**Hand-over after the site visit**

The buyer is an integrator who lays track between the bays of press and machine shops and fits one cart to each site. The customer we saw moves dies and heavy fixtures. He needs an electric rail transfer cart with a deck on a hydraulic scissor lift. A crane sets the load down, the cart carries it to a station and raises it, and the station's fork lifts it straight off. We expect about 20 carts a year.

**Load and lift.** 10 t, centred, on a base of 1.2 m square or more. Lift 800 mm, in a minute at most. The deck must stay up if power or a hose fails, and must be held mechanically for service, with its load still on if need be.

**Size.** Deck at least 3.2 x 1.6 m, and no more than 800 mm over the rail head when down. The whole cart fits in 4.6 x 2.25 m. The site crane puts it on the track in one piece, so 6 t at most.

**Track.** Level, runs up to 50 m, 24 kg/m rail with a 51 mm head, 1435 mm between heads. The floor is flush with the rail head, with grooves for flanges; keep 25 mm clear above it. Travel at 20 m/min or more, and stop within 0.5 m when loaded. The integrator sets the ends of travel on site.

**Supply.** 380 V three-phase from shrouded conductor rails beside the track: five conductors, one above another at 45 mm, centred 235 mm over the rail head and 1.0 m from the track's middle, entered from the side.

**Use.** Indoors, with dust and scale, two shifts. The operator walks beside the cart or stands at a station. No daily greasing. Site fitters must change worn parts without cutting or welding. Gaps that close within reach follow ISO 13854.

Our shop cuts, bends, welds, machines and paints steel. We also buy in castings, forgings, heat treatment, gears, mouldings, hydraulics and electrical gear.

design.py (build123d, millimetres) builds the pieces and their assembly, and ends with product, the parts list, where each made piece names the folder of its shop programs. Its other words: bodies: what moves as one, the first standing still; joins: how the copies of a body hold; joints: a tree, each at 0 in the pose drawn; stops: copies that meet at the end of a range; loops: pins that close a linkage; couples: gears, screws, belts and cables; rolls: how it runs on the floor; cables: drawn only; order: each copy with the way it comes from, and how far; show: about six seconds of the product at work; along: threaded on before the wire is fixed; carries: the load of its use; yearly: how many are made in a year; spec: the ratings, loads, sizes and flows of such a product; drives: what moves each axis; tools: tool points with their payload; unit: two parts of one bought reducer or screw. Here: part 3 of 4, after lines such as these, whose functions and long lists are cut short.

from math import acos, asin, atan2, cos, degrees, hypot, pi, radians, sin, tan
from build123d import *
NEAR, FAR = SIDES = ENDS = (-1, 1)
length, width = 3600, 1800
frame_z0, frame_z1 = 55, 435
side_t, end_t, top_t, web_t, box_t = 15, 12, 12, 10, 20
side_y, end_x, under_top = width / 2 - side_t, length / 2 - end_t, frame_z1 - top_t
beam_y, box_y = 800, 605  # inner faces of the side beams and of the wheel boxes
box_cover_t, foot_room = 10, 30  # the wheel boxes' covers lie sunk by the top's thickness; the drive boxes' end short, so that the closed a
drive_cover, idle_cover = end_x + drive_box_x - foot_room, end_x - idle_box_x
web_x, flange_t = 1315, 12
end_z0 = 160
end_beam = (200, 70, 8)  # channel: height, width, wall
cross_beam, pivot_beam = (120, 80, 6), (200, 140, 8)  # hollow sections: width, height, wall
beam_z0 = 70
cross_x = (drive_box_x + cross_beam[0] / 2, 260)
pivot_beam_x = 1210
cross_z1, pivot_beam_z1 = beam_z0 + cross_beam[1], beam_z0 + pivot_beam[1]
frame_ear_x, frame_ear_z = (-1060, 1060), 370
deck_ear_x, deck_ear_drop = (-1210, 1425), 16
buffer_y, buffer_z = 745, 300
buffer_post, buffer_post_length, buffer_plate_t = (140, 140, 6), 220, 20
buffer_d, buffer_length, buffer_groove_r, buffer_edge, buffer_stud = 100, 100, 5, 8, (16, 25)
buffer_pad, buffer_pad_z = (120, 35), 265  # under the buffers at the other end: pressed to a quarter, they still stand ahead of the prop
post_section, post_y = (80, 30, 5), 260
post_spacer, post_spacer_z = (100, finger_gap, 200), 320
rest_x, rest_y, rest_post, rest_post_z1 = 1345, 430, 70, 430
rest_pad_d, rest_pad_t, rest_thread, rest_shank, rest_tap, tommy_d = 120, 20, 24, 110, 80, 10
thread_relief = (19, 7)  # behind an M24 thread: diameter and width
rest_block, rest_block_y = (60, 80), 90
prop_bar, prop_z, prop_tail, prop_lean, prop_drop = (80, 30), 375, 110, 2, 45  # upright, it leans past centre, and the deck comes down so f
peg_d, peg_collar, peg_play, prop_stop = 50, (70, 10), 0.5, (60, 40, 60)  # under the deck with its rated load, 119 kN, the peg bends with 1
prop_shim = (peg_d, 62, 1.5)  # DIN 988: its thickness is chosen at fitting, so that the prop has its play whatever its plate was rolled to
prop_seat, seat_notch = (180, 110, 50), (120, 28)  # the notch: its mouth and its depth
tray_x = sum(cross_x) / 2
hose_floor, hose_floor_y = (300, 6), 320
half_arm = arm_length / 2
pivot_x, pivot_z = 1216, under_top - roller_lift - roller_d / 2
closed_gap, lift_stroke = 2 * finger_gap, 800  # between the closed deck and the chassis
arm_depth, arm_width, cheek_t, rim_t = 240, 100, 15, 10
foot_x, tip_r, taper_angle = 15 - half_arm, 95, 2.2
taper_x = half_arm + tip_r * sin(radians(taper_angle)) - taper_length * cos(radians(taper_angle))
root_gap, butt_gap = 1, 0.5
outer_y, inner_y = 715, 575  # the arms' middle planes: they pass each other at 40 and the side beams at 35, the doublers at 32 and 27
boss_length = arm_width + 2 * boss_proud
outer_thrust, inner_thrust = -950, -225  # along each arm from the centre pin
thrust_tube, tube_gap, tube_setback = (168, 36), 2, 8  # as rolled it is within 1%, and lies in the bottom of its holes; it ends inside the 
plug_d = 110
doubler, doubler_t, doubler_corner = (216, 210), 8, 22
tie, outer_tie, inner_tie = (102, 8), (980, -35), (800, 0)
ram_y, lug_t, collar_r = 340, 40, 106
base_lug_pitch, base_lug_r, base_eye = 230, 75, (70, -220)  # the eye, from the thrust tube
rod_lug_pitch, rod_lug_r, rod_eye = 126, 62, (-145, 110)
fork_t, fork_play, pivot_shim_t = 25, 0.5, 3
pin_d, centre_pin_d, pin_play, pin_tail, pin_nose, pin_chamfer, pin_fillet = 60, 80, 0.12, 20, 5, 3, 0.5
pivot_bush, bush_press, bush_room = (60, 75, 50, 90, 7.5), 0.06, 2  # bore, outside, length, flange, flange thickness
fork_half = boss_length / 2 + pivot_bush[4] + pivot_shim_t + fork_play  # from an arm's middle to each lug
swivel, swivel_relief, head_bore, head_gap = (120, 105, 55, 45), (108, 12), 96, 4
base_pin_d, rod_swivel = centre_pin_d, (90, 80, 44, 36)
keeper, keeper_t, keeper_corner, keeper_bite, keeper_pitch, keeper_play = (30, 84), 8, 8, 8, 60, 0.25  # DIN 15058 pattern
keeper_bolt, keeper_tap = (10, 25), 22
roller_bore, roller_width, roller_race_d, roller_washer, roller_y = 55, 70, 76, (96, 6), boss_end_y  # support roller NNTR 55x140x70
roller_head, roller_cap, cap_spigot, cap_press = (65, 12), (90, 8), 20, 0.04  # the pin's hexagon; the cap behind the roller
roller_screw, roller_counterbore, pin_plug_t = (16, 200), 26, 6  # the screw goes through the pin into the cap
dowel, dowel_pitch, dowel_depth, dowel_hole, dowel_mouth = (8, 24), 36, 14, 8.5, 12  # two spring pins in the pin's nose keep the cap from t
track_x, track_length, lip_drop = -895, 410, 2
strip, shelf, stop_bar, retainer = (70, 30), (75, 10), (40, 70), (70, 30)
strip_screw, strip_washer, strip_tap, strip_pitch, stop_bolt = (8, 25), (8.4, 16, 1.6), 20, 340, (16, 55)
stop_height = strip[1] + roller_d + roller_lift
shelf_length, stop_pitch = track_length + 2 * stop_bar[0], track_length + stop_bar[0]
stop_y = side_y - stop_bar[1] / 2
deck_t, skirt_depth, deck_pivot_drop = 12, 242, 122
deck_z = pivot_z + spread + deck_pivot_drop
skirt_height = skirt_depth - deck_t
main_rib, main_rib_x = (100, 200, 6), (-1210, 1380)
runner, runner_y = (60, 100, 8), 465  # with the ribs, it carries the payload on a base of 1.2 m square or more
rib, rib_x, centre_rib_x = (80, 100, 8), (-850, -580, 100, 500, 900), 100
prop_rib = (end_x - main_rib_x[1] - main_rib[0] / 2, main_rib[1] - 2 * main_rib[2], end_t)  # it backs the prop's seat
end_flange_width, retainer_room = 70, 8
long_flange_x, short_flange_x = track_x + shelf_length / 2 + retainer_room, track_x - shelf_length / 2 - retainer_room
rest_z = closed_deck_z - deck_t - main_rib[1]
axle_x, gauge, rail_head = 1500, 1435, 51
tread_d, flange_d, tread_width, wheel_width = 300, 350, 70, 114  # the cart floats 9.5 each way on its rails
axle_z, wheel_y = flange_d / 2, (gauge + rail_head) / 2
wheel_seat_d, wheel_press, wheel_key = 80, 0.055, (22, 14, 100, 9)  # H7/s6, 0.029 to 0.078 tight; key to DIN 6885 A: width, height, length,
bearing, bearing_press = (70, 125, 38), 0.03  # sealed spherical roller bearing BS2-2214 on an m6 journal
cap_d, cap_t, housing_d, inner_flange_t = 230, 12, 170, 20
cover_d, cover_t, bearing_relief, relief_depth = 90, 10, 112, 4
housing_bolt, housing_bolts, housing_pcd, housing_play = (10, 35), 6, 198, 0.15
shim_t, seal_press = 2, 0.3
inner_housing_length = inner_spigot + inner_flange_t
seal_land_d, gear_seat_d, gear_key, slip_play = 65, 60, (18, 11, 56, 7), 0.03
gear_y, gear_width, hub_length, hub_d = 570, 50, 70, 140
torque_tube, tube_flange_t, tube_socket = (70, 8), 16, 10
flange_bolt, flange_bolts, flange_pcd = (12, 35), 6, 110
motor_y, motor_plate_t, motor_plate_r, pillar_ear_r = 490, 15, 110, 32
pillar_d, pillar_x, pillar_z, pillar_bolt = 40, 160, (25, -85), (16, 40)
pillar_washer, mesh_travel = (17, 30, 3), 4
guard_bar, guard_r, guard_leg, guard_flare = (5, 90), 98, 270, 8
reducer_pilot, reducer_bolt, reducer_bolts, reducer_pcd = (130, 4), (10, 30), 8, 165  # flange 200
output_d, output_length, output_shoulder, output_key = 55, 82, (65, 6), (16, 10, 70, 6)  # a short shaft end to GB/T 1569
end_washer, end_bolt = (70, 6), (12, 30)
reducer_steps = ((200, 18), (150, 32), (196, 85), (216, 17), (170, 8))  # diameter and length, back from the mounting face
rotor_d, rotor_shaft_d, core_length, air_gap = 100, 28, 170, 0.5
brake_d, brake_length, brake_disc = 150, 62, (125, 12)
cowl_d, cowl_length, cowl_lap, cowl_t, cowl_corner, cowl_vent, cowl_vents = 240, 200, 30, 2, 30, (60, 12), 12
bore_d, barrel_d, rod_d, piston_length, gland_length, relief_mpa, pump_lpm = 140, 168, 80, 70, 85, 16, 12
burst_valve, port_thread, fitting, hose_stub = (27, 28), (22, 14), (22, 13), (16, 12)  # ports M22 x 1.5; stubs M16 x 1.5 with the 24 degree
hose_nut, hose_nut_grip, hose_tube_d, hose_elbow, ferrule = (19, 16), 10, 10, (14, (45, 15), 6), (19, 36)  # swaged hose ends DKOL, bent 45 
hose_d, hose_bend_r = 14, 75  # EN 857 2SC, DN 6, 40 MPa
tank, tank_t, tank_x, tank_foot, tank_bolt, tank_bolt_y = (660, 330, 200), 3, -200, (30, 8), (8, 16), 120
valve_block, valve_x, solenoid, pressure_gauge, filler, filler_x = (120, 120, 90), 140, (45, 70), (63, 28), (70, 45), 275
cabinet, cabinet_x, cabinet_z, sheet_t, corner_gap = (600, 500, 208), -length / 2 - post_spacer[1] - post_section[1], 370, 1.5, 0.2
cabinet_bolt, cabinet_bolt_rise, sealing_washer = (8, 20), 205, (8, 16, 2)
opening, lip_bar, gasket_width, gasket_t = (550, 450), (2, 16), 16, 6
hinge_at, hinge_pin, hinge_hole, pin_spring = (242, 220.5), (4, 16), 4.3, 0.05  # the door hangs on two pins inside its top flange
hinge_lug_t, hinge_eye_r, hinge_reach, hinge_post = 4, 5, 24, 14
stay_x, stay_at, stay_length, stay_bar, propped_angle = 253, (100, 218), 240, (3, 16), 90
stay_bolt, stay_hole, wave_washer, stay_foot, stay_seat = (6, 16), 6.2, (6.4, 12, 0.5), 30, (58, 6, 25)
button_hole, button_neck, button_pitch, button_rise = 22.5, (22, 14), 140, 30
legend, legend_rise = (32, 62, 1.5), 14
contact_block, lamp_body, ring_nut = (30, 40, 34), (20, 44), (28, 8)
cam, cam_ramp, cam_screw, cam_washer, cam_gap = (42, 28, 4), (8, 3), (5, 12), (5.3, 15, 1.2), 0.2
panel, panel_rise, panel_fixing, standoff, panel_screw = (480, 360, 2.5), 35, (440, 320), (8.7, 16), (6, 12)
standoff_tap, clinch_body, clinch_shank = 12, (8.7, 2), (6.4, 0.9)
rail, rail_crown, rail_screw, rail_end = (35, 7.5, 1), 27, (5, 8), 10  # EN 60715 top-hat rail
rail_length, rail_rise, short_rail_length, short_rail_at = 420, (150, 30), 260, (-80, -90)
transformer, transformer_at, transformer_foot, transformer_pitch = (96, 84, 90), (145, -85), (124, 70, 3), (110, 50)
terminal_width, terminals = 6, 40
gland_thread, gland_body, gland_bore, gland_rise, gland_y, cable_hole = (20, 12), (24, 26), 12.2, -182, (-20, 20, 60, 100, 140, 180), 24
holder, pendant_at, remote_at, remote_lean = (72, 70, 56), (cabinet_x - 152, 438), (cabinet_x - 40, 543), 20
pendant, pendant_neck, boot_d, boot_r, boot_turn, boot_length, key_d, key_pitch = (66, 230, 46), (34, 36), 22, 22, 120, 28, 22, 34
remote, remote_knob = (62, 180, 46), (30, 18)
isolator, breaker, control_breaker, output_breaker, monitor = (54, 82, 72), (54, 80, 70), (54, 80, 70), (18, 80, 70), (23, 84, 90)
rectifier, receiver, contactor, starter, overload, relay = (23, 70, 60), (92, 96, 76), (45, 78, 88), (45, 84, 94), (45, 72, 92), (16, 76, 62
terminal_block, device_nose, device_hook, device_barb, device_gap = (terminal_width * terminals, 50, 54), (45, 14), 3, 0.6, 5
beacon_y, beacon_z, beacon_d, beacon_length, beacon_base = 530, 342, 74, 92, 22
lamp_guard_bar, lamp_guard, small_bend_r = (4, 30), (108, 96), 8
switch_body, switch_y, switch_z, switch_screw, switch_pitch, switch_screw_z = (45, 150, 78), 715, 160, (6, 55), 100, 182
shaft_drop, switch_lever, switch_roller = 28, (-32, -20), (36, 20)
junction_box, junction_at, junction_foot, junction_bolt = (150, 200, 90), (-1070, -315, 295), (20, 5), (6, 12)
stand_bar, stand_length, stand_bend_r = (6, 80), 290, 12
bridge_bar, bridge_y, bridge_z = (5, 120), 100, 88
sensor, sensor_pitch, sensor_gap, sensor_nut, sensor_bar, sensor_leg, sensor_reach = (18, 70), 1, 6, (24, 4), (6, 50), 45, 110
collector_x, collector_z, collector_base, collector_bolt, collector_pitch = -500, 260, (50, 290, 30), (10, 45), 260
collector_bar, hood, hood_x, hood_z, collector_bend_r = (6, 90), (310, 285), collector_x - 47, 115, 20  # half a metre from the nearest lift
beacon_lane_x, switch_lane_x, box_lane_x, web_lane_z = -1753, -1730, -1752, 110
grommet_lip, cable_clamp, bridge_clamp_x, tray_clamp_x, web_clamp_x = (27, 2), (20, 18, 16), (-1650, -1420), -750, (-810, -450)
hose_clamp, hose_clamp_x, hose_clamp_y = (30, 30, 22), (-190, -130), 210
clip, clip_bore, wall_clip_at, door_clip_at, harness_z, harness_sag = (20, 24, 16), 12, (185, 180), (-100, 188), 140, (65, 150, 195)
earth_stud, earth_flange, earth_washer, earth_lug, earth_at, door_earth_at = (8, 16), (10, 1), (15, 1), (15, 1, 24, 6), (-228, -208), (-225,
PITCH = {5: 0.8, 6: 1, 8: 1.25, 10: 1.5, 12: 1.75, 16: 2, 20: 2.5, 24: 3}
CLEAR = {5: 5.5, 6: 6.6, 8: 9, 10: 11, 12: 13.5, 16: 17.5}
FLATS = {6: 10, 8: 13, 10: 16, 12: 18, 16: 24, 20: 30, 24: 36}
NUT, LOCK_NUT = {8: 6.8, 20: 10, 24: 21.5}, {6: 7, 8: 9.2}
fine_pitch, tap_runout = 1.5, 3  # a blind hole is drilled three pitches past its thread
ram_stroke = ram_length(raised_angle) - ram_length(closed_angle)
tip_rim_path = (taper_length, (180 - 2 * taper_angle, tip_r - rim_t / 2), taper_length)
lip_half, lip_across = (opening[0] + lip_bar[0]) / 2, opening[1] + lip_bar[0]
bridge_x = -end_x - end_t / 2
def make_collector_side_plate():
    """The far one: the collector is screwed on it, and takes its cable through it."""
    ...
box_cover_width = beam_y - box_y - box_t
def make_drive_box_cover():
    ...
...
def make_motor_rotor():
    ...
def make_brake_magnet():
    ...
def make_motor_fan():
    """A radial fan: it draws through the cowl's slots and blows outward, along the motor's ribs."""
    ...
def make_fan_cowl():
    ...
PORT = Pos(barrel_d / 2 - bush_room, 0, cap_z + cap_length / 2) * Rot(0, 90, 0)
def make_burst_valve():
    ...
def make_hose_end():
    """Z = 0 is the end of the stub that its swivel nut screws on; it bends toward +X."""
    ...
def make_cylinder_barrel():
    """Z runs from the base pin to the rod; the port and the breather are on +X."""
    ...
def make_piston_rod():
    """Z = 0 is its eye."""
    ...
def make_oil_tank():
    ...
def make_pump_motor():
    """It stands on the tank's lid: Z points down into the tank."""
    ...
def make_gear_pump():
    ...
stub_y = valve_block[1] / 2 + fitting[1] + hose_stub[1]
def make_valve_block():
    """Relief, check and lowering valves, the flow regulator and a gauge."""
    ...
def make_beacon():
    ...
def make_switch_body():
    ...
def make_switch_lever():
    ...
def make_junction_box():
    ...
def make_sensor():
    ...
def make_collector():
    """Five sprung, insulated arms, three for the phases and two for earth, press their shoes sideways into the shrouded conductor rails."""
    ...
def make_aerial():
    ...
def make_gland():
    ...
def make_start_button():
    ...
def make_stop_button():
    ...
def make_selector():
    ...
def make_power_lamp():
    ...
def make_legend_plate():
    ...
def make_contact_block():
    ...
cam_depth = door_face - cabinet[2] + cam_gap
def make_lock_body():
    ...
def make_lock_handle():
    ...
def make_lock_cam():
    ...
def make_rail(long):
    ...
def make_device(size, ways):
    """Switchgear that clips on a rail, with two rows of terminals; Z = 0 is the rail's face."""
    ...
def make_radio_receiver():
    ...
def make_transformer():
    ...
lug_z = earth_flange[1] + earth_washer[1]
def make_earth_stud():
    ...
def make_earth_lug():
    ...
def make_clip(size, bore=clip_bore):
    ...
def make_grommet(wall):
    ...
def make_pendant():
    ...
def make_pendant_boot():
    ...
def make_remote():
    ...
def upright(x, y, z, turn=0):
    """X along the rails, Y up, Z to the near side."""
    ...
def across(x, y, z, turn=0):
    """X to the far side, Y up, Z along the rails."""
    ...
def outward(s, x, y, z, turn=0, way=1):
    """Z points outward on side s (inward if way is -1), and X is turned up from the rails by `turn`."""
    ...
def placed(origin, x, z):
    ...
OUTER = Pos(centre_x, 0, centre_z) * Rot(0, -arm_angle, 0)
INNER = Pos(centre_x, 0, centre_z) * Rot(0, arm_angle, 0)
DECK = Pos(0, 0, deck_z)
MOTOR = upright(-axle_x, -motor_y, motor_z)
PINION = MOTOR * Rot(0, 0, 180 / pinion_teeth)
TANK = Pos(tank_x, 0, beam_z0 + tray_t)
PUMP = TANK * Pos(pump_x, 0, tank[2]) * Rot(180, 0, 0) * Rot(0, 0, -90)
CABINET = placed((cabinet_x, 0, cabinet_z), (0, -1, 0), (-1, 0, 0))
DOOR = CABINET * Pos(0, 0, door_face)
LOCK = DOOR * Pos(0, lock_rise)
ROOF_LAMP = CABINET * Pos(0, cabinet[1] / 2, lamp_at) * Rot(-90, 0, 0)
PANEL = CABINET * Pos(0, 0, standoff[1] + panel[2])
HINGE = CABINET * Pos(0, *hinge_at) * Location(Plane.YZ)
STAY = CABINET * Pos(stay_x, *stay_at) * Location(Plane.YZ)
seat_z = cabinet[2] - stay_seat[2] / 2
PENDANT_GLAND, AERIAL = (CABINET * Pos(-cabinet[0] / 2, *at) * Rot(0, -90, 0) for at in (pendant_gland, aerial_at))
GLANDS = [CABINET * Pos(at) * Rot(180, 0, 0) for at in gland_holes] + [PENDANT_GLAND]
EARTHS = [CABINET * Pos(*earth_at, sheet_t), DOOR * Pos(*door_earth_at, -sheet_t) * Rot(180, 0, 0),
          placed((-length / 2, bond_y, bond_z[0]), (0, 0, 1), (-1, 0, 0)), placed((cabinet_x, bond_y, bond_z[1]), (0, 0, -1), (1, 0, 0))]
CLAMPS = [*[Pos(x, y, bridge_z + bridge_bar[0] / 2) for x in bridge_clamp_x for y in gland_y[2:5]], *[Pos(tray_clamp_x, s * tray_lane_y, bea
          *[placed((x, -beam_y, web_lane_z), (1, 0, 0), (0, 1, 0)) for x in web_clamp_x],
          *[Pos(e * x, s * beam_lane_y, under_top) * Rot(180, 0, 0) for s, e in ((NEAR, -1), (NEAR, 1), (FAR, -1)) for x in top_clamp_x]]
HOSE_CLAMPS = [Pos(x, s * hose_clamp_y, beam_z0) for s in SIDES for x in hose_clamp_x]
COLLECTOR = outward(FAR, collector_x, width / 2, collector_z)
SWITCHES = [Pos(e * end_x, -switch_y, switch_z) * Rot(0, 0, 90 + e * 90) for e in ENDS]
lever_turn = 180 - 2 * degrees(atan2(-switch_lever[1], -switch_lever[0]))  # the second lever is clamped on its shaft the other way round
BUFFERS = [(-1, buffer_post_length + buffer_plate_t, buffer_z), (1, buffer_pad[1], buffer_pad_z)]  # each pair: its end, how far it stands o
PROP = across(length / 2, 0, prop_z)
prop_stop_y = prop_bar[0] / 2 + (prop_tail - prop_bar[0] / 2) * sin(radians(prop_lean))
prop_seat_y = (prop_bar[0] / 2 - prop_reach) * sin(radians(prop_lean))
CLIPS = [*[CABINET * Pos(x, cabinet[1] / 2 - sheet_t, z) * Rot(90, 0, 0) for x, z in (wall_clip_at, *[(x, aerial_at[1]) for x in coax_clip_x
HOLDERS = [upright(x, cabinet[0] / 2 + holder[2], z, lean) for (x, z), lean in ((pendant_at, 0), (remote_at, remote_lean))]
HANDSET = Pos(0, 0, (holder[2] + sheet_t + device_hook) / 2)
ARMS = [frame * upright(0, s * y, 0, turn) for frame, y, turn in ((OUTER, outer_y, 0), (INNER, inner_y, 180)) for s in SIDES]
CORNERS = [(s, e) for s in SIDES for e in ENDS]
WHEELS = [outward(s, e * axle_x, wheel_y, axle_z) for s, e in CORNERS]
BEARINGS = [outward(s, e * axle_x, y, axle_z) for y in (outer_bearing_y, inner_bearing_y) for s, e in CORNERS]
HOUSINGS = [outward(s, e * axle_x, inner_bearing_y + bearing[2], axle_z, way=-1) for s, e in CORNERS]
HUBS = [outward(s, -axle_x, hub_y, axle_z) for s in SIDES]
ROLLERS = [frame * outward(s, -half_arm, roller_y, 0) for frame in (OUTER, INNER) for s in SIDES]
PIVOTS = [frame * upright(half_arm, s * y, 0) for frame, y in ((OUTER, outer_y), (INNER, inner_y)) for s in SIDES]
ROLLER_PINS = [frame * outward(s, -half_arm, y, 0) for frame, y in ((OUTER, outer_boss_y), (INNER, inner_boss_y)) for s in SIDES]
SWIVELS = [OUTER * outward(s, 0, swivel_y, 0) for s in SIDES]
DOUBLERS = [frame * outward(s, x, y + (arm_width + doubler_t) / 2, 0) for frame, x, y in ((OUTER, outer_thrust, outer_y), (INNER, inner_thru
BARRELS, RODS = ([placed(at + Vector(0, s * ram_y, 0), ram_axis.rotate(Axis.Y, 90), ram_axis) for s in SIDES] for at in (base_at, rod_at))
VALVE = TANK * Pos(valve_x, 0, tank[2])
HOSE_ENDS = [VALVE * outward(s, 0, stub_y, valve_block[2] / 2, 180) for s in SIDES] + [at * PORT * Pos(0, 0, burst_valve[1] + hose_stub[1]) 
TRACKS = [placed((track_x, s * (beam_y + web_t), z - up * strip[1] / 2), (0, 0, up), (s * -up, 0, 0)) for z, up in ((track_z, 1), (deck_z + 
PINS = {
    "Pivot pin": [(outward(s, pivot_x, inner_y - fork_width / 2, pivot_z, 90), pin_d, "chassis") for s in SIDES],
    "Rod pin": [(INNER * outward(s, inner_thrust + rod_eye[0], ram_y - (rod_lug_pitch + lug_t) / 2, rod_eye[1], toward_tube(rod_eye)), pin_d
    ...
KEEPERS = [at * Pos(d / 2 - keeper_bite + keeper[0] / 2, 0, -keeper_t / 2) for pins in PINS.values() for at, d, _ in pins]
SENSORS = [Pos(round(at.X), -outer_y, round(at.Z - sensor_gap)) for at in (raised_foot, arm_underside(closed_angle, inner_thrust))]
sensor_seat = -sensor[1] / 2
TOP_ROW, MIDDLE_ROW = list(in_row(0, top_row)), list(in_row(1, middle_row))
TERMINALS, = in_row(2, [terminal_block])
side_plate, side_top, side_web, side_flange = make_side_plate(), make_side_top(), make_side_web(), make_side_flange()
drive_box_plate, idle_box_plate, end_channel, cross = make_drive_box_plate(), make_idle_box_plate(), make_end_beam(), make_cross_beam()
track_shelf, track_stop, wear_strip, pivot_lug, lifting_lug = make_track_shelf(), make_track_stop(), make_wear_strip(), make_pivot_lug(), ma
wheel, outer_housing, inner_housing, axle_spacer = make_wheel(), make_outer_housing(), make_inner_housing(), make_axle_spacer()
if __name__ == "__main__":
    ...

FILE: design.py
    inner_ring, outer_ring, end_cover = make_inner_ring(), make_outer_ring(), make_end_cover(cover_d, cover_t)
    outer_cheek, inner_cheek, foot_rim, tip_rim = make_outer_cheek(), make_inner_cheek(), make_foot_rim(), make_tip_rim()
    base_lug, rod_lug, deck_lug, keeper_plate, roller = make_base_lug(), make_rod_lug(), make_deck_lug(), make_keeper(), make_roller()
    keeper_screw, housing_screw, flange_screw, gland = make_bolt(keeper_bolt), make_bolt(housing_bolt), make_bolt(flange_bolt), make_gland()
    flip = Rot(180, 0, 0)
    tip_rim_start = Pos(half_arm, 0) * Rot(0, 0, taper_angle) * Pos(-tip_rim_path[0], rim_t / 2 - tip_r)

    assembly = Compound(children=[
        # The chassis
        upright(0, (side_t - width) / 2, 0) * side_plate,  # Side plate-1
        upright(0, (width - side_t) / 2, 0) * make_collector_side_plate(),  # Collector side plate-1
        *[Pos(0, s * side_y, frame_z1 - top_t / 2) * Rot(90 + s * 90, 0, 0) * side_top for s in SIDES],  # Side top
        *[Pos(drive_cover / 2 - end_x, s * (beam_y - box_cover_width / 2), under_top - box_cover_t / 2) * make_drive_box_cover() for s in SIDES],  # Drive box cover
        *[Pos(end_x - idle_cover / 2, s * (beam_y - box_cover_width / 2), under_top - box_cover_t / 2) * make_idle_box_cover() for s in SIDES],  # Idle box cover
        *[upright(0, s * (beam_y + web_t / 2), 0) * side_web for s in SIDES],  # Side web
        *[across(0, s * (beam_y + side_y) / 2, frame_z0 + flange_t / 2) * side_flange for s in SIDES],  # Side flange
        *[upright(-axle_x, s * (box_y + box_t / 2), axle_z) * Rot(0, 180, 0) * drive_box_plate for s in SIDES],  # Drive box plate
        *[upright(axle_x, s * (box_y + box_t / 2), axle_z) * idle_box_plate for s in SIDES],  # Idle box plate
        across(-end_x - end_t / 2, 0, 0) * make_cabinet_end_plate(),  # Cabinet end plate-1
        across(end_x + end_t / 2, 0, 0) * make_end_plate(),  # End plate-1
        *[placed((e * (end_x - end_beam[1]), 0, frame_z1 - end_beam[0] / 2), (0, 0, 1), (0, e, 0)) * end_channel for e in ENDS],  # End beam
        *[upright(x, 0, beam_z0 + cross_beam[1] / 2) * cross for x in cross_x],  # Cross beam
        upright(pivot_beam_x, 0, beam_z0 + pivot_beam[1] / 2) * make_pivot_beam(),  # Pivot beam-1
        *[at * Pos(-(strip[1] + shelf[1]) / 2, shelf[0] / 2) * Rot(0, 0, 90) * track_shelf for at in TRACKS],  # Track shelf
        *[at * placed((stop_height - strip[1] / 2, stop_y - beam_y - web_t, e * stop_pitch / 2), (0, 0, 1), (1, 0, 0)) * track_stop for at in TRACKS for e in ENDS],  # Track stop
        *[at * wear_strip for at in TRACKS],  # Wear strip
        *[at * upright(x, -web_t, z) * make_ring(*strip_washer) for at in TRACKS for x, z in strip_holes],  # Strip washer
        *[at * upright(x, -web_t - strip_washer[2], z) * make_screw("button", strip_screw) for at in TRACKS for x, z in strip_holes],  # Strip screw
        *[upright(pivot_x, s * inner_y + e * (fork_half + fork_t / 2), pivot_z) * pivot_lug for s, e in CORNERS],  # Pivot lug
        *[placed((x, s * width / 2, z), (0, s, 0), (s, 0, 0)) * lifting_lug for xs, z in ((frame_ear_x, frame_ear_z), (deck_ear_x, deck_z - deck_ear_drop)) for s in SIDES for x in xs],  # Lifting lug
        *[across(-(length + buffer_post_length) / 2, s * buffer_y, buffer_z) * make_buffer_post() for s in SIDES],  # Buffer post
        *[across(-(length + buffer_plate_t) / 2 - buffer_post_length, s * buffer_y, buffer_z) * make_buffer_plate() for s in SIDES],  # Buffer plate
        *[across(length / 2, s * buffer_y, buffer_pad_z) * make_buffer_pad() for s in SIDES],  # Buffer pad
        *[Pos(e * (length / 2 + reach), s * buffer_y, z) * Rot(0, e * 90, 0) * make_buffer() for e, reach, z in BUFFERS for s in SIDES],  # Buffer
        *[Pos(cabinet_x, s * post_y, cabinet_z) * Rot(0, 0, -90) * make_cabinet_post() for s in SIDES],  # Cabinet post
        *[Pos(-(length + post_spacer[1]) / 2, s * post_y, post_spacer_z) * Rot(0, 0, 90) * make_post_spacer() for s in SIDES],  # Post spacer
        *[Pos(rest_x, s * rest_y, rest_post_z1) * make_rest_post() for s in SIDES],  # Rest post
        *[Pos(rest_x, s * rest_y, rest_z - rest_pad_t) * make_rest_screw() for s in SIDES],  # Rest screw
        *[Pos(rest_x, s * rest_y, rest_post_z1) * make_nut(rest_thread, FLATS[rest_thread], NUT[rest_thread]) for s in SIDES],  # Rest nut
        *[Pos((rest_block[0] - length) / 2, s * rest_block_y, frame_z1 + closed_gap / 2) * make_rest_block() for s in SIDES],  # Rest block
        PROP * Pos(0, 0, peg_collar[1] + prop_bar[1] / 2) * make_service_prop(),  # Service prop-1
        PROP * Pos(0, 0, peg_length - prop_shim[2]) * make_ring(*prop_shim),  # Prop shim-1
        PROP * Pos(0, 0, peg_length + end_washer[1] / 2) * make_end_washer(),  # End washer-2
        PROP * Pos(0, 0, peg_length + end_washer[1]) * make_bolt(end_bolt),  # End bolt-2
        Pos((length + prop_stop[1]) / 2, prop_stop_y + prop_stop[0] / 2, prop_z - (prop_bar[0] + prop_stop[2]) / 2) * Rot(0, 0, 90) * make_prop_stop(),  # Prop stop-1
        PROP * make_prop_peg(),  # Prop peg-1

        Pos(tray_x, 0, beam_z0) * make_tray(),  # Tray-1
        *[across(tray_x, s * hose_floor_y, beam_z0 - hose_floor[1] / 2) * make_hose_floor() for s in SIDES],  # Hose floor
        placed((-length / 2, -beacon_y, beacon_z + lamp_guard[1] / 2), (-1, 0, 0), (0, -1, 0)) * make_lamp_guard(),  # Lamp guard-1
        upright(bridge_x, bridge_y, end_z0, 270) * make_cable_bridge(),  # Cable bridge-1
        across(junction_at[0], junction_at[1] + stand_length / 2, cross_z1, 90) * make_box_stand(),  # Box stand-1
        *[at * across(0, outer_y - beam_y + sensor_bar[0] / 2, sensor_seat + sensor_leg, 270) * make_sensor_bracket() for at in SENSORS],  # Sensor bracket
        placed((hood_x, (width + collector_bar[1]) / 2, hood_z), (0, 0, 1), (0, 1, 0)) * make_collector_bracket(),  # Collector bracket-1
        # Wheels and travel drive
        *[at * wheel for at in WHEELS],  # Wheel
        *[at * make_drive_axle() for at in WHEELS[::2]],  # Drive axle
        *[at * make_idle_axle() for at in WHEELS[1::2]],  # Idle axle
        *[at * make_key(wheel_seat_d, wheel_key) for at in WHEELS],  # Wheel key
        *[at * Pos(0, 0, wheel_width / 2) * axle_spacer for at in WHEELS],  # Axle spacer
        *[at * outer_housing for at in BEARINGS[:4]],  # Outer housing
        *[at * inner_housing for at in HOUSINGS],  # Inner housing
        *[at * Pos(0, 0, bearing[2] + shim_t / 2) * make_housing_shim() for at in HOUSINGS],  # Housing shim
        *[at * bolt * Pos(0, 0, inner_housing_length) * housing_screw for at in HOUSINGS for bolt in PolarLocations(housing_pcd / 2, housing_bolts).local_locations],  # Housing bolt
        *[at * inner_ring for at in BEARINGS],  # Bearing inner ring
        *[at * outer_ring for at in BEARINGS],  # Bearing outer ring
        *[at * end_cover for at in [outward(s, e * axle_x, width / 2 + cap_t, axle_z) for s, e in CORNERS] + [at * Pos(0, 0, inner_housing_length) for at in HOUSINGS[1::2]]],  # End cover
        *[at * Pos(0, 0, inner_housing_length - cover_t) * make_ring(seal_land_d, cover_d + seal_press, cover_t) for at in HOUSINGS[::2]],  # Lip seal
        *[at * Pos(0, 0, hub_length / 2) * make_key(gear_seat_d, gear_key) for at in HUBS],  # Gear key
        HUBS[0] * make_axle_gear(),  # Axle gear-1
        HUBS[1] * make_drive_hub(),  # Drive hub-1
        upright(-axle_x, 0, axle_z) * make_torque_tube(),  # Torque tube-1
        *[at * Pos(0, 0, -tube_flange_t) * make_tube_flange() for at in HUBS],  # Tube flange
        *[at * Pos(0, 0, -tube_flange_t) * bolt * flip * flange_screw for at in HUBS for bolt in PolarLocations(flange_pcd / 2, flange_bolts, 180 / flange_bolts).local_locations],  # Flange bolt
        MOTOR * Pos(0, 0, motor_plate_t / 2) * make_motor_plate(),  # Motor plate-1
        MOTOR * Rot(0, 0, guard_flare) * Pos(guard_r, -guard_leg, motor_plate_t + guard_bar[1] / 2) * Rot(0, 0, 90) * make_gear_guard(),  # Gear guard-1
        *[MOTOR * Pos(*at, motor_plate_t) * flip * make_motor_pillar() for at in pillars],  # Motor pillar
        *[MOTOR * Pos(at) * flip * make_ring(*pillar_washer) for at in pillars],  # Pillar washer
        *[MOTOR * Pos(*at, -pillar_washer[2]) * flip * make_bolt(pillar_bolt) for at in pillars],  # Pillar bolt
        *[MOTOR * Pos(0, 0, motor_plate_t) * bolt * make_bolt(reducer_bolt) for bolt in reducer_holes],  # Reducer bolt
        MOTOR * make_reducer_case(),  # Reducer case-1
        PINION * make_output_shaft(),  # Output shaft-1
        MOTOR * make_motor_frame(),  # Motor frame-1
        MOTOR * make_motor_stator(),  # Motor stator-1
        MOTOR * make_motor_rotor(),  # Motor rotor-1
        MOTOR * Pos(0, 0, frame_end) * make_brake_magnet(),  # Brake magnet-1
        MOTOR * Pos(0, 0, frame_end - air_gap / 2 - brake_disc[1]) * make_ring(rotor_shaft_d, *brake_disc),  # Brake disc-1
        MOTOR * Pos(0, 0, fan_z) * make_motor_fan(),  # Motor fan-1
        MOTOR * Pos(0, 0, frame_end + cowl_lap) * make_fan_cowl(),  # Fan cowl-1
        PINION * Pos(0, 0, output_shoulder[1]) * make_pinion(),  # Pinion-1
        PINION * Pos(0, 0, output_end - output_length / 2) * make_key(output_d, output_key),  # Pinion key-1
        PINION * Pos(0, 0, output_end + end_washer[1] / 2) * make_end_washer(),  # End washer-1
        PINION * Pos(0, 0, output_end + end_washer[1]) * make_bolt(end_bolt),  # End bolt-1
        # The scissor: outer arms first, then inner
        *[at * Pos(0, 0, e * (arm_width - cheek_t) / 2) * Rot(90 + e * 90, 0, 0) * outer_cheek for at in ARMS[:2] for e in ENDS],  # Outer cheek
        *[at * Pos(0, 0, e * (arm_width - cheek_t) / 2) * Rot(90 + e * 90, 0, 0) * inner_cheek for at in ARMS[2:] for e in ENDS],  # Inner cheek
        *[at * Pos(taper_x - butt_gap, (arm_depth - rim_t) / 2) * Rot(0, 0, 180) * foot_rim for at in ARMS],  # Foot rim
        *[at * tip_rim_start * tip_rim for at in ARMS],  # Tip rim
        *[at * make_doubler() for at in DOUBLERS],  # Doubler
        *[at * Pos(0, 0, doubler_t / 2) * make_end_cover(plug_d, doubler_t) for at in DOUBLERS],  # Tube plug
        *[at * Pos(0, 0, -boss_length / 2) * make_pivot_boss() for at in PIVOTS],  # Pivot boss
        *[at * Rot(90 + e * 90, 0, 0) * Pos(0, 0, -boss_length / 2) * make_bush(pivot_bush) for at in PIVOTS for e in ENDS],  # Pivot bush
        *[at * Pos(0, 0, e * (fork_half - pivot_shim_t / 2)) * make_pivot_shim() for at in PIVOTS for e in ENDS],  # Pivot shim
        *[at * make_lower_roller_boss() for at in ROLLER_PINS[:2]],  # Lower roller boss
        *[at * make_upper_roller_boss() for at in ROLLER_PINS[2:]],  # Upper roller boss
        *[at * make_inner_centre_boss() for at, _, _ in PINS["Centre pin"]],  # Inner centre boss
        *[OUTER * outward(s, 0, outer_boss_y, 0) * make_outer_centre_boss() for s in SIDES],  # Outer centre boss
        *[at * make_swivel_ring() for at in SWIVELS],  # Centre bush
        *[at * make_swivel_ball(swivel, centre_pin_d) for at in SWIVELS],  # Centre ball
        *[at * Pos(0, 0, boss_length) * make_centre_spacer() for at, _, _ in PINS["Centre pin"]],  # Centre spacer
        OUTER * upright(outer_thrust, 0, -tube_gap / 2) * make_outer_thrust_tube(),  # Outer thrust tube-1
        INNER * upright(inner_thrust, 0, -tube_gap / 2) * make_inner_thrust_tube(),  # Inner thrust tube-1
        OUTER * upright(outer_tie[0], 0, outer_tie[1]) * make_outer_tie(),  # Outer tie-1
        INNER * upright(inner_tie[0], 0, inner_tie[1]) * make_inner_tie(),  # Inner tie-1
        *[OUTER * upright(outer_thrust, s * (ram_y + e * base_lug_pitch / 2), 0) * base_lug for s, e in CORNERS],  # Base lug
        *[INNER * upright(inner_thrust, s * (ram_y + e * rod_lug_pitch / 2), 0) * rod_lug for s, e in CORNERS],  # Rod lug
        *[at * make_pivot_pin() for at, _, _ in PINS["Pivot pin"]],  # Pivot pin
        *[at * make_base_pin() for at, _, _ in PINS["Base pin"]],  # Base pin
        *[at * make_rod_pin() for at, _, _ in PINS["Rod pin"]],  # Rod pin
        *[at * make_centre_pin() for at, _, _ in PINS["Centre pin"]],  # Centre pin
        *[at * make_lower_roller_pin() for at in ROLLER_PINS[:2]],  # Lower roller pin
        *[at * make_upper_roller_pin() for at in ROLLER_PINS[2:]],  # Upper roller pin
        *[at * make_deck_pin() for at, _, _ in PINS["Deck pin"]],  # Deck pin
        *[at * keeper_plate for at in KEEPERS],  # Keeper
        *[at * Pos(0, s * keeper_pitch / 2, -keeper_t / 2) * flip * keeper_screw for at in KEEPERS for s in SIDES],  # Keeper bolt
        *[at * roller for at in ROLLERS],  # Roller
        *[at * make_roller_race() for at in ROLLERS],  # Roller race
        *[at * Pos(0, 0, roller_width) * make_roller_cap() for at in ROLLERS],  # Roller cap
        *[at * Pos(*hole, roller_seat - dowel_depth + dowel[1]) * make_spring_pin(dowel) for at in ROLLERS for hole in dowel_holes],  # Roller dowel
        *[at * Pos(0, 0, roller_screw_z) * flip * make_screw("cap", roller_screw) for at in ROLLERS],  # Roller screw
        *[at * Pos(0, 0, -roller_head[1]) * flip * make_end_cover(roller_counterbore, pin_plug_t) for at in ROLLER_PINS],  # Pin plug
        # Hydraulics
        *[at * make_cylinder_barrel() for at in BARRELS],  # Cylinder barrel
        *[at * make_piston_rod() for at in RODS],  # Piston rod
        *[at * PORT * make_burst_valve() for at in BARRELS],  # Burst valve
        *[at * Rot(90, 0, 0) * make_swivel_ball(swivel, base_pin_d) for at in BARRELS],  # Base ball
        *[at * Rot(90, 0, 0) * make_swivel_ball(rod_swivel, pin_d) for at in RODS],  # Rod ball
        *[at * upright(0, e * (swivel[2] + base_spacer_length) / 2, 0) * make_base_spacer() for at in BARRELS for e in ENDS],  # Base spacer
        *[at * upright(0, e * (rod_swivel[2] + rod_spacer_length) / 2, 0) * make_rod_spacer() for at in RODS for e in ENDS],  # Rod spacer
        *[at * make_hose_end() for at in HOSE_ENDS],  # Hose end
        TANK * make_oil_tank(),  # Oil tank-1
        PUMP * make_pump_motor(),  # Pump motor-1
        PUMP * make_gear_pump(),  # Gear pump-1
        VALVE * make_valve_block(),  # Valve block-1
        *[TANK * Pos(*at, tank_foot[1]) * make_bolt(tank_bolt) for at in tank_holes],  # Tank bolt
        # The deck
        DECK * Pos(0, 0, -deck_t / 2) * make_deck_plate(),  # Deck plate-1
        *[DECK * upright(0, s * (width - side_t) / 2, 0) * make_side_skirt() for s in SIDES],  # Side skirt
        *[DECK * across(e * (end_x + end_t / 2), 0, -deck_t - skirt_height / 2) * make_end_skirt() for e in ENDS],  # End skirt
        *[DECK * upright(0, s * (beam_y + web_t / 2), 0) * make_deck_web() for s in SIDES],  # Deck web
        *[DECK * across((long_flange_x + end_x) / 2, s * (beam_y + side_y) / 2, flange_t / 2 - skirt_depth) * make_long_flange() for s in SIDES],  # Long flange
        *[DECK * across((short_flange_x - end_x) / 2, s * (beam_y + side_y) / 2, flange_t / 2 - skirt_depth) * make_short_flange() for s in SIDES],  # Short flange
        *[DECK * upright(e * (end_x - end_flange_width / 2), 0, flange_t / 2 - skirt_depth) * make_end_flange() for e in ENDS],  # End flange
        *[DECK * upright(x, 0, -deck_t - main_rib[1] / 2) * make_main_rib() for x in main_rib_x],  # Main rib
        *[DECK * across(sum(main_rib_x) / 2, s * runner_y, -deck_t - runner[1] / 2) * make_runner() for s in SIDES],  # Runner
        *[DECK * upright(x, 0, -deck_t - rib[1] / 2) * make_rib() for x in rib_x],  # Rib
        *[DECK * upright(centre_rib_x, s * (beam_y - short_rib_length / 2), -deck_t - rib[1] / 2) * make_short_rib() for s in SIDES],  # Short rib
        *[DECK * upright(pivot_x, s * (outer_y + e * (fork_half + fork_t / 2)), -deck_pivot_drop) * deck_lug for s, e in CORNERS],  # Deck lug
        DECK * across((length + prop_seat[2]) / 2, prop_seat_y, -skirt_depth) * make_prop_seat(),  # Prop seat-1
        DECK * upright(end_x - prop_rib[0] / 2, prop_seat_y, -deck_t - prop_rib[1] / 2) * make_prop_rib(),  # Prop rib-1
        *[DECK * across(track_x, s * stop_y, deck_track_z + strip[1] - stop_height - retainer[1] / 2) * make_retainer() for s in SIDES],  # Retainer
        *[DECK * Pos(track_x + e * stop_pitch / 2, s * stop_y, deck_track_z + strip[1] - stop_height - retainer[1]) * flip * make_bolt(stop_bolt) for s, e in CORNERS],  # Retainer bolt
        # The cabinet
        CABINET * make_cabinet(),  # Cabinet-1
        CABINET * Pos(0, 0, cabinet[2] + sheet_t / 2) * make_cabinet_rim(),  # Cabinet rim-1
        CABINET * Pos(root_gap / 2, -lip_across / 2, cabinet[2] + sheet_t + lip_bar[1] / 2) * make_cabinet_lip(),  # Cabinet lip-1
        *[CABINET * Pos(*at, sheet_t) * make_ring(*sealing_washer) for at in cabinet_holes],  # Sealing washer
        *[CABINET * Pos(*at, sheet_t + sealing_washer[2]) * make_bolt(cabinet_bolt) for at in cabinet_holes],  # Cabinet bolt
        *[CABINET * Pos(*at, -post_section[2]) * flip * make_lock_nut(cabinet_bolt[0]) for at in cabinet_holes],  # Cabinet nut
        DOOR * Rot(0, 180, 0) * make_door(),  # Door-1
        DOOR * Pos(0, 0, -sheet_t - gasket_t / 2) * make_door_gasket(),  # Door gasket-1
        *[HINGE * Pos(0, 0, s * ((cabinet[0] - hinge_lug_t) / 2 - sheet_t - fork_play)) * make_hinge_lug() for s in SIDES],  # Hinge lug
        *[HINGE * Rot(90 - s * 90, 0, 0) * Pos(0, 0, cabinet[0] / 2) * make_spring_pin(hinge_pin) for s in SIDES],  # Hinge pin
        STAY * make_door_stay(),  # Door stay-1
        *[STAY * Pos(0, 0, s * (stay_x + stay_lug_z) - stay_x) * make_stay_lug() for s in (1, -1)],  # Stay lug
        STAY * Pos(0, 0, stay_bar[0] / 2) * make_ring(*wave_washer),  # Stay washer-1
        STAY * Pos(0, 0, -stay_bar[0] / 2) * flip * make_bolt(stay_bolt),  # Stay bolt-1
        STAY * Pos(0, 0, stay_lug_z + stay_bar[0] / 2) * make_lock_nut(stay_bolt[0]),  # Stay nut-1
        *[CABINET * Pos(s * ((cabinet[0] - stay_seat[0]) / 2 - sheet_t), seat_top - stay_seat[1] / 2, seat_z) * Rot(0, s * 90, 0) * make_stay_seat() for s in (1, -1)],  # Stay seat
        LOCK * make_lock_body(),  # Lock body-1
        LOCK * make_lock_handle(),  # Lock handle-1
        *[at * Pos(0, 0, -sheet_t) * flip * make_ring(button_neck[0], *ring_nut) for at in (LOCK, ROOF_LAMP)],  # Ring nut
        LOCK * Pos(0, 0, -cam_depth) * make_lock_cam(),  # Lock cam-1
        LOCK * Pos(0, 0, -cam_depth - cam[2]) * flip * make_ring(*cam_washer),  # Cam washer-1
        LOCK * Pos(0, 0, -cam_depth - cam[2] - cam_washer[2]) * flip * make_screw("pan", cam_screw),  # Cam screw-1
        *[DOOR * Pos(at) * make_legend_plate() for at in button_holes],  # Legend plate
        DOOR * Pos(*button_holes[0], legend[2]) * make_stop_button(),  # Stop button-1
        DOOR * Pos(*button_holes[1], legend[2]) * make_selector(),  # Selector-1
        DOOR * Pos(*button_holes[2], legend[2]) * make_start_button(),  # Start button-1
        ROOF_LAMP * make_power_lamp(),  # Power lamp-1
        *[DOOR * Pos(*at, -sheet_t) * make_contact_block() for at in button_holes[::2]],  # Contact block
        DOOR * Pos(*button_holes[1], -sheet_t) * make_contact_block(),  # Selector block-1
        *[at * make_earth_stud() for at in EARTHS],  # Earth stud
        *[at * Pos(0, 0, earth_flange[1]) * make_ring(CLEAR[earth_stud[0]], *earth_washer) for at in EARTHS],  # Earth washer
        *[at * Pos(0, 0, lug_z) * make_earth_lug() for at in EARTHS],  # Earth lug
        *[at * Pos(0, 0, lug_z + earth_lug[1]) * make_nut(earth_stud[0], FLATS[earth_stud[0]], NUT[earth_stud[0]]) for at in EARTHS],  # Earth nut
        *[at * make_clip(clip) for at in CLIPS],  # Harness clip
        *[at * gland for at in GLANDS],  # Gland
        *[at * Pos(0, 0, -sheet_t) * flip * make_nut(gland_thread[0], FLATS[gland_thread[0]], NUT[gland_thread[0]]) for at in [*GLANDS, AERIAL]],  # Gland nut
        AERIAL * make_aerial(),  # Aerial-1
        *[CABINET * Pos(*at, standoff[1]) * make_standoff() for at in panel_holes],  # Standoff
        PANEL * Pos(0, 0, -panel[2] / 2) * make_panel(),  # Panel-1
        *[PANEL * Pos(*at, -panel[2]) * flip * make_clinch_nut() for at in rail_holes + transformer_holes],  # Clinch nut
        *[PANEL * Pos(at) * make_screw("pan", panel_screw) for at in panel_holes],  # Panel screw
        *[PANEL * Pos(x, y) * make_rail(long) for x, y, long in rails[:2]],  # Rail
        PANEL * Pos(short_rail_at) * make_rail(short_rail_length),  # Short rail-1
        *[PANEL * Pos(*at, z) * make_screw("pan", rail_screw) for holes, z in ((rail_holes, rail[2]), (transformer_holes, transformer_foot[2])) for at in holes],  # Rail screw
        PANEL * Pos(transformer_at) * make_transformer(),  # Transformer-1
        TOP_ROW[0] * make_device(isolator, 3),  # Isolator-1
        *[at * make_device(breaker, 3) for at in TOP_ROW[1:3]],  # Motor breaker
        TOP_ROW[3] * make_device(control_breaker, 3),  # Control breaker-1
        TOP_ROW[4] * make_device(output_breaker, 1),  # Output breaker-1
        TOP_ROW[5] * make_device(monitor, 3),  # Phase monitor-1
        TOP_ROW[6] * make_device(rectifier, 2),  # Brake rectifier-1
        TOP_ROW[7] * make_radio_receiver(),  # Radio receiver-1
        *[at * make_device(contactor, 4) for at in MIDDLE_ROW[:4]],  # Contactor
        MIDDLE_ROW[4] * make_device(starter, 3),  # Soft starter-1
        *[at * make_device(overload, 3) for at in MIDDLE_ROW[5:7]],  # Overload relay
        *[at * make_device(relay, 2) for at in MIDDLE_ROW[7:]],  # Control relay
        TERMINALS * make_device(terminal_block, terminals),  # Terminal strip-1
        *[at * Pos(0, holder[1] / 2 - sheet_t) * make_holder() for at in HOLDERS],  # Holder
        HOLDERS[0] * HANDSET * make_pendant(),  # Pendant-1
        HOLDERS[0] * HANDSET * Pos(0, pendant[1]) * make_pendant_boot(),  # Pendant boot-1
        HOLDERS[1] * HANDSET * Pos((remote[0] - holder[0]) / 2 + sheet_t, 0) * make_remote(),  # Remote-1
        # Electrics on the chassis
        *[across(bridge_x, y, cabinet_z + gland_rise) * make_grommet(end_t) for y in gland_y],  # Grommet
        Pos(end_beam[1] / 2 - end_x, -beacon_y, frame_z1 - end_beam[0] + end_beam[2] / 2) * make_grommet(end_beam[2]),  # Beam grommet-1
        *[at * make_clip(cable_clamp) for at in CLAMPS],  # Cable clamp
        *[at * make_clip(hose_clamp, hose_d) for at in HOSE_CLAMPS],  # Hose clamp
        *[upright(box_lane_x, s * (box_y + box_t / 2), cabinet_z + gland_rise) * make_grommet(box_t) for s in SIDES],  # Box grommet
        Pos(-length / 2, -beacon_y, beacon_z) * Rot(0, -90, 0) * make_beacon(),  # Beacon-1
        *[at * make_switch_body() for at in SWITCHES],  # Switch body
        *[upright(e * (end_x - switch_body[0] / 2), -switch_y - switch_body[1] / 2, switch_z - shaft_drop, lever_turn * (e > 0)) * make_switch_lever() for e in ENDS],  # Switch lever
        *[placed((e * (end_x - switch_body[0]), *at), (0, 1, 0), (-e, 0, 0)) * make_screw("cap", switch_screw) for e in ENDS for at in switch_holes],  # Switch screw
        Pos(junction_at) * make_junction_box(),  # Junction box-1
        *[Pos(junction_at) * Pos(0, s * junction_pitch / 2, junction_foot[1]) * make_bolt(junction_bolt) for s in SIDES],  # Junction bolt
        *[at * make_sensor() for at in SENSORS],  # Lift sensor
        *[at * Pos(0, 0, sensor_seat + sensor_bar[0] / 2) * make_nut(sensor[0], *sensor_nut) for at in SENSORS],  # Sensor nut
        COLLECTOR * make_collector(),  # Collector-1
        *[COLLECTOR * Pos(0, s * collector_pitch / 2, collector_base[2]) * make_bolt(collector_bolt) for s in SIDES],  # Collector bolt
    ])


# ---------------------------------------------------------------- Pieces

YELLOW, MAROON, GREY, DARK, RED = "#f2cf00 paint", "#4a2428 paint", "#d2d4d6 paint", "#1e2022 paint", "#e0241c plastic"
S235, S355, C45, CRMO, DC01 = "mild steel S235", "structural steel S355", "steel C45", "alloy steel 42CrMo4", "steel DC01"

MADE = {
    (S235, YELLOW): "Side plate, Collector side plate, Side top, Side web, Side flange, Drive box plate, Idle box plate, Cabinet end plate, End plate, End beam, Cross beam, Pivot beam, Track shelf, "
                    "Track stop, Buffer post, Buffer plate, Cabinet post, Post spacer, Rest post, Rest block, Prop stop, Prop seat, Tray, Hose floor, Lamp guard, Cable bridge, Box stand, Sensor bracket, "
                    "Collector bracket, Motor pillar, Keeper, Deck plate, Side skirt, End skirt, Deck web, Long flange, Short flange, End flange, Main rib, Runner, Rib, Short rib, Retainer, "
                    "Drive box cover, Idle box cover, Buffer pad, Prop rib, Base spacer, Rod spacer",
    (S355, YELLOW): "Pivot lug, Lifting lug, Outer housing, Inner housing, Outer cheek, Inner cheek, Foot rim, Tip rim, Doubler, Pivot boss, Lower roller boss, Upper roller boss, "
                    "Inner centre boss, Outer centre boss, Outer thrust tube, Inner thrust tube, Outer tie, Inner tie, Base lug, Rod lug, Deck lug, Prop peg",
    (S355, DARK): "Torque tube, Tube flange",
    (S355, "#c0281e paint"): "Service prop",
    (S235, MAROON): "Motor plate, Gear guard",
    (CRMO, "#e6e8ec paint"): "Wheel",
    (C45, "blackened steel"): "Axle spacer, Axle gear, Drive hub, Pinion, End washer, Centre spacer, Roller cap",
    (C45, "zinc steel"): "Rest screw",
    (CRMO, "blackened steel"): "Drive axle, Idle axle, Pivot pin, Base pin, Rod pin, Deck pin",
    (CRMO, YELLOW): "Centre pin, Lower roller pin, Upper roller pin",
    ("wear steel 450 HB", "blackened steel"): "Wear strip",
    (DC01, GREY): "Cabinet, Cabinet rim, Cabinet lip, Door, Holder",
    ("galvanised steel DX51D", "zinc steel"): "Panel",
    ("foam", "black rubber"): "Door gasket",
    (S235, GREY): "Hinge lug, Stay lug, Stay seat",
    (DC01, "zinc steel"): "Door stay, Housing shim, Pivot shim",
}


def thread(male, d, pitch, start, end):
    return {"male": male, "d": d, "pitch": pitch, "from": list(start), "to": list(end)}


def stem(size, pitch=fine_pitch, male=True):
    return [thread(male, size[0], pitch, (0, 0, 0), (0, 0, -size[1]))]


def unit(name, finish, material, grams, threads=None):
    return {"bought": name, "finish": finish, "material": material, "grams": grams, **({"threads": threads} if threads else {})}


def standard(norm, size):
    return {"bought": f"{norm} M{size[0]}x{size[1]}"}


GEAR_MOTOR = "brake gear motor 2.2 kW 380 V 5 A 1420 rpm, cycloidal reducer 43:1, spring-applied brake set to 10 Nm"
CYLINDER = f"single-acting hydraulic cylinder {bore_d}/{rod_d} x {ram_stroke:.0f}, 16 MPa, breather on the rod side, eyes with maintenance-free spherical bearings GE80 and GE60"
POWER_UNIT = "hydraulic power unit 4 kW 380 V 8.8 A, 12 L/min, 16 MPa, 40 L, lowering valve 36 V"
BEARING, SUPPORT_ROLLER = "sealed spherical roller bearing BS2-2214-2RS 70x125x38", "support roller bearing NNTR 55x140x70-2ZL"
SWIVEL = "maintenance-free spherical plain bearing GE80ET-2RS 80x120x55"
TRAVEL_SWITCH, CAM_LOCK, PENDANT = "roller lever limit switch LX19, spring return, 380 V 5 A", "quarter-turn panel lock", "pendant station, 4 keys and stop, 36 V"
pieces = {name: {"folder": name.lower().replace(" ", "_"), "material": material, "finish": finish} for (material, finish), names in MADE.items() for name in names.split(", ")}
pieces["Rest screw"]["threads"] = [thread(True, rest_thread, PITCH[rest_thread], (0, 0, -thread_relief[1]), (0, 0, -rest_shank))]
pieces["Rest post"]["threads"] = stem((rest_thread, rest_tap), PITCH[rest_thread], False)
pieces["Sensor bracket"]["threads"] = [thread(False, sensor[0], sensor_pitch, *[(sensor_hole[0] + e * sensor_bar[0] / 2, sensor_hole[1], 0) for e in ENDS])]
pieces["Cabinet end plate"]["threads"] = [thread(False, gland_thread[0], fine_pitch, *[(-beacon_y, beacon_z, e * end_t / 2) for e in ENDS])]
# Bolts from M10 up are class 10.9, and every screw without a lock nut is set with thread locker
# Glands, aerial, lock, lamp and buttons come with their sealing rings, and the buttons and the switch's lever are drawn at rest
pieces |= {
    **{name: standard("ISO4017", size) for name, size in (
        ("Housing bolt", housing_bolt), ("Flange bolt", flange_bolt), ("Pillar bolt", pillar_bolt), ("Reducer bolt", reducer_bolt), ("End bolt", end_bolt), ("Keeper bolt", keeper_bolt),
        ("Tank bolt", tank_bolt), ("Retainer bolt", stop_bolt), ("Cabinet bolt", cabinet_bolt), ("Junction bolt", junction_bolt), ("Collector bolt", collector_bolt),
        ("Stay bolt", stay_bolt))},
    **{name: standard("ISO7045", size) for name, size in (("Cam screw", cam_screw), ("Panel screw", panel_screw), ("Rail screw", rail_screw))},
    "Strip screw": standard("ISO7380", strip_screw),
    "Strip washer": {"bought": f"ISO7089 M{strip_screw[0]}"},
    "Switch screw": standard("ISO4762", switch_screw),
    "Roller screw": standard("ISO4762", roller_screw),
    "Roller dowel": unit("slotted spring pin ISO 8752 8x24", "blackened steel", "spring steel", 5.5),
    "Pin plug": unit("push-in plug 26x6", "#f2cf00 plastic", "TPE", 2),
    "Standoff": unit("blind self-clinching standoff M6x16", "zinc steel", S235, 4.5, stem((panel_screw[0], standoff_tap), PITCH[panel_screw[0]], False)),
    "Clinch nut": {"bought": f"CLINCH M{rail_screw[0]}"},
    "Gland nut": standard("ISO4035", (gland_thread[0], fine_pitch)),
    "Rest nut": {"bought": f"ISO4032 M{rest_thread}"},
    "Cabinet nut": {"bought": f"ISO7040 M{cabinet_bolt[0]}"},
    "Stay nut": {"bought": f"ISO7040 M{stay_bolt[0]}"},
    "Stay washer": {"bought": f"DIN137 M{stay_bolt[0]}"},
    "Pillar washer": {"bought": f"ISO7089 M{pillar_bolt[0]}"},
    "Cam washer": unit("large washer ISO 7093 5.3x15x1.2", "zinc steel", S235, 1.5),
    "Prop shim": unit("shim ring DIN 988 50x62x1.5", "steel", DC01, 12),
    "Sealing washer": unit("bonded sealing washer 8x16x2, steel and EPDM", "zinc steel", S235, 2),
    "Hinge pin": unit("slotted spring pin ISO 8752 4x16", "blackened steel", "spring steel", 0.9),
    "Wheel key": unit("parallel key DIN 6885 A 22x14x100", "steel", C45, 230),
    "Gear key": unit("parallel key DIN 6885 A 18x11x56", "steel", C45, 80),
    "Pinion key": unit("parallel key DIN 6885 A 16x10x70", "steel", C45, 83),
    "Bearing inner ring": unit(BEARING, "steel", "bearing steel 100Cr6", 1000),
    "Bearing outer ring": unit(BEARING, "steel", "bearing steel 100Cr6", 800),
    "End cover": unit("end cover VK 90x10, rubber on steel", "black rubber", "rubber NBR", 70),
    "Lip seal": unit("shaft seal 65x90x10", "black rubber", "rubber NBR", 50),
    "Pivot bush": unit("self-lubricating flanged bush JFB 60x75x50", "bronze", "phosphor bronze", 760),
    "Roller": unit(SUPPORT_ROLLER, "steel", "bearing steel 100Cr6", 5400),
    "Roller race": unit(SUPPORT_ROLLER, "steel", "bearing steel 100Cr6", 1400),
    "Centre bush": unit(SWIVEL, "blackened steel", "bearing steel 100Cr6", 1200),
    "Centre ball": unit(SWIVEL, "chrome", "bearing steel 100Cr6", 1100),
    "Tube plug": unit("end cover VK 110x8, rubber on steel", "black rubber", "rubber NBR", 85),
    "Buffer": unit("polyurethane buffer JHQ-A 100x100, stud M16", RED, "TPU", 700, stem(buffer_stud, PITCH[buffer_stud[0]])),
    "Reducer case": unit(GEAR_MOTOR, MAROON, "cast iron", 30000, [thread(False, reducer_bolt[0], PITCH[reducer_bolt[0]], at.position, at.position - Vector(0, 0, reducer_steps[0][1]))
                                                                for at in reducer_holes]),
    "Output shaft": unit(GEAR_MOTOR, "steel", CRMO, 3500, [thread(False, end_bolt[0], PITCH[end_bolt[0]], (0, 0, output_end), (0, 0, output_end - end_bolt[1]))]),
    "Motor frame": unit(GEAR_MOTOR, MAROON, "cast iron", 16000),
    "Motor stator": unit(GEAR_MOTOR, "copper", "electrical steel M400-50A", 13000),
    "Motor rotor": unit(GEAR_MOTOR, "steel", "electrical steel M400-50A", 9000),
    "Brake magnet": unit(GEAR_MOTOR, "zinc steel", S235, 5200),
    "Brake disc": unit(GEAR_MOTOR, "#5a4632 plastic", "phenolic laminate", 400),
    "Motor fan": unit(GEAR_MOTOR, "black plastic", "PP", 150),
    "Fan cowl": unit(GEAR_MOTOR, DARK, DC01, 1400),
    "Cylinder barrel": unit(CYLINDER, "#c89a00 paint", S355, 58000, [thread(False, port_thread[0], fine_pitch, PORT.position, (PORT * Pos(0, 0, -port_thread[1])).position)]),
    "Base ball": unit(CYLINDER, "chrome", "bearing steel 100Cr6", 1100),
    "Rod ball": unit(CYLINDER, "chrome", "bearing steel 100Cr6", 580),
    "Burst valve": unit("hose-burst valve M22x1.5, shuts at 12 L/min", "zinc steel", C45, 220,
                        stem(port_thread) + [thread(True, hose_stub[0], fine_pitch, (0, 0, burst_valve[1]), (0, 0, burst_valve[1] + hose_stub[1]))]),
    "Hose end": unit("swaged hose end DKOL 45 degrees, 10L M16x1.5, DN 6, 40 MPa", "zinc steel", S235, 85, stem((hose_stub[0], hose_nut_grip), male=False)),
    "Piston rod": unit(CYLINDER, "chrome", C45, 32000),
    "Oil tank": unit(POWER_UNIT, DARK, S235, 21000),
    "Pump motor": unit(POWER_UNIT, "#33262a paint", "cast iron", 42000),
    "Gear pump": unit(POWER_UNIT, "aluminium", "aluminium A356", 4000),
    "Valve block": unit(POWER_UNIT, "blackened steel", C45, 9000,
                        [thread(True, hose_stub[0], fine_pitch, *[(0, s * y, valve_block[2] / 2) for y in (stub_y - hose_stub[1], stub_y)]) for s in SIDES]),
    "Lock body": unit(CAM_LOCK, "chrome", "zinc", 130, stem(button_neck)),
    "Lock handle": unit(CAM_LOCK, "chrome", "zinc", 90, [thread(False, cam_screw[0], PITCH[cam_screw[0]], (0, 0, -cam_depth - cam[2]), (0, 0, cam_screw[1] - cam_depth - cam[2]))]),
    "Ring nut": unit("ring nut M22x1.5", "zinc steel", "zinc", 12, [thread(False, button_neck[0], fine_pitch, (0, 0, 0), (0, 0, ring_nut[1]))]),
    "Lock cam": unit("lock cam 42, square 9", "zinc steel", DC01, 33),
    "Legend plate": unit("self-adhesive legend plate for 22 mm devices", "black plastic", "ABS", 3),
    "Stop button": unit("emergency stop mushroom 22 mm", RED, "PC V0", 35, stem(button_neck)),
    "Selector": unit("selector head 22 mm, pendant or radio", "black plastic", "PC V0", 25, stem(button_neck)),
    "Start button": unit("push button head 22 mm", "#0c6a4c plastic", "PC V0", 20, stem(button_neck)),
    "Power lamp": unit("LED pilot lamp 22 mm, 36 V 0.5 W", RED, "PC V0", 40, stem(button_neck)),
    "Contact block": unit("contact block 22 mm with collar, 1 NO and 1 NC, 36 V 6 A", "black plastic", "PA6 V0", 40, stem(button_neck, male=False)),
    "Selector block": unit("contact block 22 mm with collar, 2 NO and 1 NC, 36 V 6 A", "black plastic", "PA6 V0", 50, stem(button_neck, male=False)),
    "Aerial": unit("whip aerial 433 MHz IP67, stem M20, with its coaxial lead and SMA plug", "black rubber", "TPU", 70, stem(gland_thread)),
    "Earth stud": unit("weld stud ISO 13918 PT M8x16", "copper", S235, 6.5, [thread(True, earth_stud[0], PITCH[earth_stud[0]], (0, 0, earth_flange[1]), (0, 0, earth_stud[1]))]),
    "Earth washer": unit("serrated lock washer DIN 6798 A 8.4", "zinc steel", "spring steel", 0.9),
    "Earth lug": unit("ring lug M8, 2.5 mm2", "copper", "copper", 4),
    "Earth nut": {"bought": f"ISO4032 M{earth_stud[0]}"},
    "Harness clip": unit("self-adhesive cable clamp, 12 mm", "#e8e8e4 plastic", "PA6", 5),
    "Cable clamp": unit("weld-on cable clamp with liner, 5 to 12 mm", YELLOW, S235, 22),
    "Hose clamp": unit("weld-on hose clamp DIN 3015 with liner, 14 mm", YELLOW, S235, 60),
    "Box grommet": unit("cable grommet, hole 24, wall 20", "black rubber", "rubber CR", 10),
    "Grommet": unit("cable grommet, hole 24, wall 12", "black rubber", "rubber CR", 7),
    "Beam grommet": unit("cable grommet, hole 24, wall 8", "black rubber", "rubber CR", 6),
    "Gland": unit("cable gland M20x1.5", "#b8bcc0 plastic", "PA6", 14, stem(gland_thread)),
    "Rail": unit("top-hat rail 35x7.5, 420 long", "zinc steel", DC01, 140),
    "Short rail": unit("top-hat rail 35x7.5, 260 long", "zinc steel", DC01, 85),
    "Transformer": unit("control transformer 380/36 V 200 VA", "#2a3a66 paint", "electrical steel M400-50A", 3600),
    "Isolator": unit("main breaker and isolator 3P 380 V 25 A", "#e8e8e4 plastic", "PA6 V0", 380),
    "Motor breaker": unit("circuit breaker 3P 380 V D16", "#e8e8e4 plastic", "PA6 V0", 340),
    "Control breaker": unit("circuit breaker 3P 380 V D2", "#e8e8e4 plastic", "PA6 V0", 330),
    "Output breaker": unit("circuit breaker 1P 36 V C6", "#e8e8e4 plastic", "PA6 V0", 110),
    "Phase monitor": unit("phase monitor relay 380 V", "#8a9096 plastic", "PA6 V0", 110),
    "Brake rectifier": unit("brake rectifier 380 V AC to 170 V DC 1 A", "black plastic", "PA6 V0", 70),
    "Radio receiver": unit("radio receiver 433 MHz 36 V, 6 relays and stop relay, SMA socket for an outside aerial", "#303438 plastic", "PA6 V0", 520),
    "Contactor": unit("contactor 3P 380 V 18 A, 2 NO and 1 NC auxiliary contacts, coil 36 V", "#3c4248 plastic", "PA6 V0", 360),
    "Soft starter": unit("soft starter 3P 380 V 9 A, ramp 3 s from 50%", "#3c4248 plastic", "PA6 V0", 420),
    "Overload relay": unit("thermal overload relay 380 V, 4 to 10 A", "#8a9096 plastic", "PA6 V0", 170),
    "Control relay": unit("relay with socket 36 V, 2 contacts 8 A", "#3060a8 plastic", "PA6 V0", 70),
    "Terminal strip": unit("terminal blocks 4 mm2 800 V 32 A, 40 ways with earth", "#9a9ea2 plastic", "PA6 V0", 360),
    "Pendant": unit(PENDANT, "#f26a1e plastic", "ABS", 450),
    "Pendant boot": unit(PENDANT, "black rubber", "rubber CR", 30),
    "Remote": unit("radio transmitter 433 MHz with stop", "#26262a plastic", "PA6-GF30", 300),
    "Beacon": unit("sounder beacon 36 V 5 W, stem M20", "#c81e1e plastic", "PC V0", 250, stem(gland_thread)),
    "Switch body": unit(TRAVEL_SWITCH, "#3a3220 paint", "aluminium A380", 700),
    "Switch lever": unit(TRAVEL_SWITCH, "zinc steel", S235, 220),
    "Junction box": unit("junction box IP65 150x200x90 with terminals and glands", "#c4c4c4 plastic", "ABS V0", 650),
    "Lift sensor": unit("inductive switch M18, 8 mm, two-wire 20 to 250 V AC", "nickel", "brass C360", 90, stem(sensor, sensor_pitch)),
    "Sensor nut": unit("sensor lock nut M18x1", "nickel", "brass C360", 8, [thread(False, sensor[0], sensor_pitch, (0, 0, 0), (0, 0, sensor_nut[1]))]),
    "Collector": unit("sprung current collector for shrouded rails, insulated, 3 poles and 2 earths, 380 V 60 A", "#2c2e30 plastic", "PA6-GF30 V0", 2400),
}


# ---------------------------------------------------------------- Assembly

joins, groups = [], {}
ABOVE, BELOW, FROM_CABINET, FROM_PIVOTS, FROM_NEAR, FROM_FAR = (0, 0, 1), (0, 0, -1), (-1, 0, 0), (1, 0, 0), (0, -1, 0), (0, 1, 0)
OUT, IN = (FROM_NEAR, FROM_FAR), (FROM_FAR, FROM_NEAR)  # for the near side and the far side
HANDS = ("near", "far")


def nth(name, k=0, count=1):
    """The k-th set of `count` copies of a piece."""
    return [f"{name}-{k * count + n + 1}" for n in range(count)]


def join(copies, others, how="weld"):
    joins.extend([a, b, how] for a in copies for b in others)


def put(copies, way=None, travel=100, to=(), how="weld"):
    """One step. `way` is a direction or a list of moves; the copies are joined to those of `to`, by MAG welds unless said.
    A fillet's leg is 0.7 of the thinner wall, 10 round bosses and thrust tubes and 8 at the tubes' ends; the arms' seams and the thrust tubes' welds fill their bevels. The beads aren't drawn"""
    join(copies, to, how)
    return {"put": copies, **({"path": way} if isinstance(way, list) else {"from": list(way), "travel": travel} if way else {})}
